Molecular biology laboratories run sample preparation on pipetting robots that carry a heating and cooling module with a flat top plate. Their samples are in 1.5 and 2.0 mL microtubes, which can't stand on a flat plate. They need a 24-well thermal tube block: a passive adapter that stands on the plate, brings the tubes to its temperature and keeps each where the pipette expects it.

Any position must take either tube, in any mix. Users put water round the tubes with a 1 mL pipette. They lift the block on and off by hand, often, and must not be able to set it down the wrong way round. It meets water, condensate, soap and 70% ethanol, and is cleaned with a brush.

The maker is a laboratory equipment firm with machining, sheet metal and assembly shops. Suppliers nearby offer castings, mouldings, extrusions, printed parts and surface finishing.

| Item | Target or limit |
|---|---|
| Volume | 1,500 a year |
| Footprint | ANSI/SLAS 1: 127.76 × 85.48 mm ±0.25, corners R1.6 to 4.8 |
| Nest on the module | 128.3 to 128.6 × 86.1 to 86.4 mm |
| Tubes | 10.8 mm under the rim, tapering about 0.5° a side; rim 13 mm; snap-cap tubes 37.8 to 39.4 mm under the rim; screw-cap tubes stand on their tips |
| Tube makers' advice | Hole 11.0 to 11.6 mm; spacing at least 17 mm along the cap hinge |
| Height above plate | 47 mm at most |
| Empty mass | 0.7 kg at most |
| Service | 4 to 95 °C |
| Warm-up, empty, 22 to 65 °C with 100 W | 6 min at most |
| Steady difference between wells | 1 °C at most |
| Water beside any tube | 1 mL |
| Centre of tube mouth from its taught place | Within 2 mm |
| Force to insert or remove a tube | 1 N at most |
| Push on a snap cap | 70 N |

# The design

## What the plate and the tubes ask for

Heat has to travel from a flat plate, up past 24 tubes, and across a gap into each one. Three cases size the block.

- **Warm-up.** 100 W for 6 minutes is 36 kJ. Over 43 °C that allows 837 J/K, or about 930 g of aluminium at 0.9 J/gK. The 0.7 kg limit is tighter.
- **Holding 95 °C in a 22 °C room.** The walls and top lose roughly 0.0211 m² × 10 W/m²K × 73 K = 15 W. That heat must climb the metal between the wells without a large drop.
- **Handling.** A thumb pushes a cap with 70 N. A tube being lifted must not bring the block with it.

## Fitting 24 tubes on a microplate footprint

Four rows of six at 17.25 mm both ways clear the 17 mm hinge spacing whichever way the caps face. The grid is centred, so the block is the same after half a turn.

The wells span 97.85 × 63.35 mm. A body of 104 × 69.5 mm leaves 3.1 mm of wall outside them and 5.65 mm webs between them. Only a thin flange carries the full footprint.

| Choice | Alternative | Why it loses |
|---|---|---|
| 4 × 6 grid | 3 × 8 | 7 × 17.25 + 11.6 = 132.4 mm, longer than the footprint |
| 17.25 mm pitch | 19.3 mm, as on a 24-well culture plate | With the same walls the block weighs about 755 g |
| Narrow body on a flange | Full footprint to the top | 371 cm³ × 2.7 = 1,002 g, and 6.5 min to warm |
| One solid piece | Through-drilled body on a base plate | The joint must seal 24 wet wells and pass all their heat |
| 2.5 mm under the wells | 10 mm, to spread heat | 51 mm tall, over the limit |
| Aluminium | Copper | 223 cm³ × 8.9 = 2.0 kg |
| Aluminium | Stainless steel | Conducts a tenth as well, so the drop up the webs is about 8 °C |

## One bore for two tube shapes

A cone to fit the 1.5 mL tube would stop the round-ended 2.0 mL tube. The bore is therefore straight, and water carries heat across the gap.

The bore is 11.6 mm, the top of the advised range, and may be up to 0.06 smaller. That gives 0.37 to 0.40 mm a side at the rim end. An 11.0 mm bore would hold the tube closer, but leaves only about 0.65 mL for water round the longest 2.0 mL tube.

The floor is flat for the same reason. A full hemisphere would fill another π × 5.8³ / 3 = 204 mm³, or 0.2 mL. An R1 corner lets a brush reach the edge.

## Hanging some tubes and standing others

The wells are 41 mm deep, so even the longest snap-cap tube (39.4 mm) hangs by its rim, with room for water beneath it. In a well 38.5 mm deep the longest tubes would stand on their tips and the short ones would hang, at different heights.

The 0.5 mm lead-in opens the mouth to 12.6 mm. A centred 13 mm rim overlaps the top by 0.2 mm all round. A tube pushed 0.4 mm aside still has support on both sides of its axis, so it stays plumb. That is at nominal size: the lead-in has only the general tolerance, ±0.2 mm, which could open the mouth to 13.0 mm and let the rim drop in. It needs a closer one before release.

Screw-cap tubes need a place for the tip. The 140° drill point is left in the middle of the floor, 0.5 mm deep and 2.7 mm across, as a centring seat. The metal below is 2.5 mm, and 2.0 mm at the point. With the 41 mm well this sets the height at 43.5 mm.

## The face that passes all the heat

The underside is one unbroken face of 126.76 × 84.48 mm inside its chamfer, about 107 cm². An even air gap of 0.05 mm would cost 0.00005 / (0.03 × 0.0107) × 100 W = 16 °C during warm-up. The face is therefore held flat within 0.05 mm, at Ra 1.6 µm, with its edge chamfered so that no burr holds it up.

No fastener is needed. The block weighs 5.9 N, and a tube comes out with about 0.04 N.

## Making 1,500 a year

Die casting suits the quantity poorly and the part worse: so thick a section tends to be porous, conducts less and anodises grey. A forging would still need every working face cut. Milling from plate wins, although a blank of about 132 × 90 × 50 mm (594 cm³) loses over 60% as chips.

| Piece | Material | Process | What it asks of the shape |
|---|---|---|---|
| Block, 1 off | Aluminium 6061-T6, stress-relieved plate | Milled in two set-ups, then clear anodised | Upright walls, no undercut, corners that match the cutters, all outer edges broken |

**First set-up.** The top, walls, ledge, outline and wells are cut from one zero, which ties every well to the outline. Each well is drilled to the seat's depth, then finished with a cutter that has an R1 corner. At 41.5 mm deep and 11.6 mm across, it is under four diameters. The R0.5 blend at the foot of the body is also a cutter's corner.

**Second set-up.** Soft jaws hold the body while the spare metal underneath is faced off. The flange is 3.5 mm thick so that it stays stiff under that cut.

**Finish.** Bores are cut to 11.57 mm, the middle of their band, which leaves room for a film of 10 to 20 µm. The film keeps water and condensate from staining the metal.

## From blank to bench

Apart from the lifting sleeve still to come, only the plate stock is bought, and anodising can go to a supplier. There is nothing else to assemble: the block is washed, gauged and wrapped with its underside protected. In use the order is block, water, tubes.

## Check against the brief

| Target | Verdict |
|---|---|
| 1,500 a year | Suits milling; not costed |
| Footprint and nest | Met: 127.76 × 85.48 mm, R3. Held to ±0.1 and grown 0.23 mm at 95 °C, it still has 0.2 mm of play in the shortest nest |
| Either tube in any well; hole 11.0 to 11.6 mm | Met: 11.54 to 11.60 mm |
| Hinge spacing 17 mm | Met: 17.25 mm nominal. The position tolerance of 0.2 mm is the diameter of a zone, so each well is within 0.1 mm of its place, which leaves 17.25 − 2 × 0.1 = 17.05 mm |
| Height 47 mm | Met: 43.5 mm |
| Mass 0.7 kg | Met: 602 g |
| 4 to 95 °C | Met by the material and the fit in the nest; **missed** for lifting by hand when hot |
| Warm-up 6 min | 602 × 0.9 × 43 / 100 = 233 s, about 4 min with losses; to be tested |
| 1 °C between wells | The webs and outer walls total 4,684 mm², so 15 W × 0.041 / (167 × 0.004684) = 0.8 °C from floor to top if all of it left at the top, and less between wells. Uneven contact comes on top: a 0.05 mm gap under some wells costs up to 16 × 15 / 100 = 2.4 °C there. How far the metal evens that out, and so how flat the face must be, has to be worked out; to be tested |
| 1 mL of water | Met cold by the sum: the well holds 4.33 mL and the longest 2.0 mL tube fills about 3.25, leaving 1.08, or 1.04 in the narrowest bore; **missed** at 95 °C, as worked out below; to be tested |
| Tube mouth within 2 mm | **Missed** for a part-filled tube that floats, as told below. For the others, met if the place is taught for a block centred in the nest: nest play 0.76, well 0.1 and tube 0.4 add to about 1.3 mm. Taught with the block in one corner, the play alone can reach 1.4 mm, and another block could miss the limit |
| Tube force 1 N | Met: a full 2.0 mL tube weighs about 0.03 N, and the water's cling adds about 0.01 N |
| Cap push 70 N | 70 / 8.0 mm² = 8.7 MPa on the rim of a centred tube with the lead-in at nominal size, which must first be held closer; to be tested, also off centre and hot |
| No wrong way round | Met for an empty block, which is the same after half a turn. **Missed** for a loaded one: nothing marks the first well, so half a turn swaps the samples. Block and nest must be keyed to go together one way only, with the flange's outline left unbroken as ANSI/SLAS 1 asks; a key could also bar ordinary plates, so whether the module can take one is a question for the buyer |
| Water, soap, ethanol and brush | Met: anodised, R1 floor corners. Bleach pits aluminium and must be rinsed off at once |

The water sets the depth of the wells. At 39.5 mm deep they would hang every tube, but 0.9 mL would wet the longest 2.0 mL tubes to the brim, and the user would have to pour less, or it would spill. The further 1.5 mm makes room for the full dose when cold, though the extra lies beneath the tube: even the narrowest bore leaves 0.88 + 0.16 = 1.04 mL. A tube with slightly less taper would use up that margin. Heating to 95 °C does so: it swells 1 mL of water by about 0.04 mL, a polypropylene tube by about 0.08 and the well by only 0.02, which leaves 0.98 mL of room for 1.04. The wells must be deeper, by 1 mm for each 0.1 mL, and the height limit leaves 3.5 mm for that. The dose must then be tried with the longest 2.0 mL tubes, cold and hot. Screw-cap tubes stand 1.5 mm lower for the added depth, so their caps must be checked for clearance.

Other points remain:

- A part-filled tube floats if the water rises above its sample, and leaves its taught place. This is still open: it needs a hold-down, or the buyer must say whether a smaller dose will do.
- Dry wells follow a temperature change slowly.
- The block has no insulation and can burn fingers at high settings, so it must cool before it is lifted. It needs a low-conducting sleeve round the body to lift it by, tested for touch at 95 °C; that adds a piece to fit and clean, within the 0.7 kg. Its material, its thickness and its hold on a wet body have to be worked out: 3 mm of solid silicone, at 0.2 W/mK, would still be at 95 − 73 × 0.015 / 0.115 = 85 °C outside.
- Snap-cap tubes are taken by rim and cap only, as there is no finger notch.
- Opening a tight cap can pull the loose tube out of its well, so the other hand must hold the tube.
- With full tubes and water, warm-up takes about 6 minutes before losses, and more with them: some 72 mL of water adds about 300 J/K to the block's 542.

The model below still lacks the sleeve and the key. Both hold up its release: the sleeve because hands get burnt without it, the key because the brief asks for what it gives. The deeper wells and the closer lead-in are not in the model yet either.

design.py (build123d, millimetres) builds the pieces and their assembly, and ends with product, the parts list, where each made piece names the folder of its shop programs. Its other words: order: each copy with the way it comes from, and how far; yearly: how many are made in a year; spec: the ratings, loads, sizes and flows of such a product; tolerances: datums, sizes and fits that matter, by piece.

FILE: design.py
from math import radians, tan

from build123d import *


# Flange: goes into a microplate nest (ANSI/SLAS 1)
FLANGE_L, FLANGE_W = 127.76, 85.48
FLANGE_T = 3.5
FLANGE_R = 3

# Body
BODY_L, BODY_W = 104, 69.5
BODY_R = 3
HEIGHT = 43.5
ROOT_R = 0.5  # blend between wall and flange
EDGE = 0.5  # chamfer on the outside edges

# Wells: each takes a 1.5 or a 2.0 mL microtube, 10.8 under the rim and taken to taper 0.5 degrees a side.
# The bore is straight, since a cone to suit the 1.5 mL tube would stop the 2.0 mL one. A water bath carries
# the heat across the gap: up to 1.65 mL round a 1.5 mL tube, and about 1 mL round a 2.0 mL one.
COLUMNS, ROWS, PITCH = 6, 4, 17.25
WELL_D = 11.6
WELL_BAND = 0.06  # the bore may be this much smaller, and is cut to the middle of the band
LEAD_IN = 0.5
WELL_DEPTH = 41  # every snap-cap tube (37.8 to 39.4 under the rim) hangs plumb by its rim, with 1 mL of bath round it
FLOOR_R = 1  # a round corner that a brush reaches
SEAT_DEPTH, SEAT_ANGLE = 0.5, 140  # the drill's point centres a screw-cap tube, which stands in it
SEAT_R = SEAT_DEPTH * tan(radians(SEAT_ANGLE / 2))

WELLS = GridLocations(PITCH, PITCH, COLUMNS, ROWS).local_locations


def make_well():
    """The room of one well, with its mouth at the origin."""
    with BuildPart() as well:
        with BuildSketch(Plane.XZ) as section:
            Polygon((0, 0), (0, -WELL_DEPTH - SEAT_DEPTH), (SEAT_R, -WELL_DEPTH), (WELL_D / 2, -WELL_DEPTH),
                    (WELL_D / 2, -LEAD_IN), (WELL_D / 2 + LEAD_IN, 0), align=None)
            fillet(section.vertices().group_by(Axis.Y)[1].sort_by(Axis.X)[-1], FLOOR_R)
        revolve(axis=Axis.Z)
    return well.part


def make_block():
    well = make_well()
    with BuildPart() as block:
        # Flange; its underside is one flat contact face
        with BuildSketch():
            RectangleRounded(FLANGE_L, FLANGE_W, FLANGE_R)
        extrude(amount=FLANGE_T)
        chamfer(block.edges().filter_by(Plane.XY), EDGE)
        # Body
        with BuildSketch(Plane.XY.offset(FLANGE_T)):
            RectangleRounded(BODY_L, BODY_W, BODY_R)
        extrude(amount=HEIGHT - FLANGE_T)
        ledge = block.faces().filter_by(Plane.XY).sort_by(Axis.Z)[1]
        fillet(ledge.inner_wires()[0].edges(), ROOT_R)
        chamfer(block.edges().group_by(Axis.Z)[-1], EDGE)
        # Wells
        with Locations((0, 0, HEIGHT)), Locations(*WELLS):
            add(well, mode=Mode.SUBTRACT)
    return block.part


if __name__ == "__main__":
    assembly = Compound(children=[
        Location((0, 0, 0)) * make_block(),  # Block-1
    ])

A1 = [-PITCH * (COLUMNS - 1) / 2, PITCH * (ROWS - 1) / 2]  # back left well
LONG_WALL = [0, -BODY_W / 2, HEIGHT * 2 / 3]  # where the fingers pinch
GRAMS = 602
WEIGHT = 5.9  # N
TUBE_WEIGHT = 0.025  # N, a full 1.5 mL tube
TUBE_TRAVEL = 38  # until it hangs by its rim
# Height over the seat against that weight less its buoyancy in 1.65 mL of water, N.
# A part-filled tube gets water only up to its sample's level, or it would float.
IN_BATH = [[13, TUBE_WEIGHT], [3, 0.02], [1, 0.014], [0.1, 0.009]]
CLING = 0.007  # N, the water's suction and meniscus on a rising tube
LIFT = 30  # clears the rim of a nest

product = {
    "name": "24-well aluminium tube block",
    "yearly": 1500,
    # The plate is stress-relieved, temper T651
    "pieces": {"Block": {"folder": "block", "material": "aluminium 6061-T6", "finish": "anodised aluminium"}},
    "order": [{"put": ["Block-1"]}],
    "tolerances": {"Block": {
        "general": "ISO 2768-mK",
        "datums": [[0, 0, 0], [0, -FLANGE_W / 2, FLANGE_T / 2], [-FLANGE_L / 2, 0, FLANGE_T / 2]],
        "features": [{"at": [0, 0, 0], "place": 0.025, "ra": 1.6},
                     {"at": [0, 0, HEIGHT], "place": 0.1},
                     {"at": [FLANGE_L / 2, 0, FLANGE_T / 2], "place": 0.1},
                     {"at": [0, FLANGE_W / 2, FLANGE_T / 2], "place": 0.1},
                     *[{"at": [well.position.X, well.position.Y, HEIGHT / 2], "size": [-WELL_BAND, 0], "position": 0.2}
                       for well in WELLS],
                     *[{"at": [well.position.X + WELL_D / 4, well.position.Y, HEIGHT - WELL_DEPTH], "place": 0.1}
                       for well in WELLS]]}},
    "spec": {
        "size": [FLANGE_L, FLANGE_W, HEIGHT],
        "grams": GRAMS,
        "mates": [["Block-1", "SBS plate"], ["Block-1", "tube 1.5 hole"], ["Block-1", "tube 2 hole"]],
        "wetted": ["Block-1"],  # by bath water and condensate; the sample stays in its tube
        "meets": ["water", "ethanol"],
        "range_c": [4, 95],
        "celsius": [4, 95],
        # Tubes, tip and nest are the user's, so the acts have no joints; 0 is seated.
        # A tube is held by its rim and cap, which stand above the top.
        "acts": [
            {"act": "plate in nest", "mate": "SBS nest", "from": LIFT, "to": 0, "grip": "Block-1", "at": LONG_WALL,
             "by": ["weight"], "curve": [[LIFT, -WEIGHT], [0.1, -WEIGHT], [0, 0]], "source": "worked"},
            {"act": "water into well", "mate": "tip 1000", "from": TUBE_TRAVEL, "to": 0, "at": [*A1, HEIGHT], "hold": "Block-1",
             "by": [], "curve": [[TUBE_TRAVEL, 0], [0, 0]], "source": "worked"},  # the tip touches nothing
            {"act": "tube into hole", "mate": "tube 1.5", "from": TUBE_TRAVEL, "to": 0, "at": [*A1, HEIGHT], "hold": "Block-1",
             "by": ["weight", "buoyancy"],
             "curve": [[TUBE_TRAVEL, -TUBE_WEIGHT], *[[z, -net] for z, net in IN_BATH], [0, 0]], "source": "worked"},
            {"act": "tube from hole", "mate": "tube 1.5", "from": 0, "to": TUBE_TRAVEL, "at": [*A1, HEIGHT], "hold": "Block-1",
             "by": ["weight", "buoyancy", "suction"],
             "curve": [[0, 0], *[[z, net + CLING] for z, net in IN_BATH[::-1]], [TUBE_TRAVEL, TUBE_WEIGHT]], "source": "worked"},
            {"act": "lift", "mate": "SBS nest", "from": 0, "to": LIFT, "grip": "Block-1", "at": LONG_WALL,
             "by": ["weight"], "curve": [[0, 0], [0.1, WEIGHT], [LIFT, WEIGHT]], "source": "worked"},
        ],
    },
}
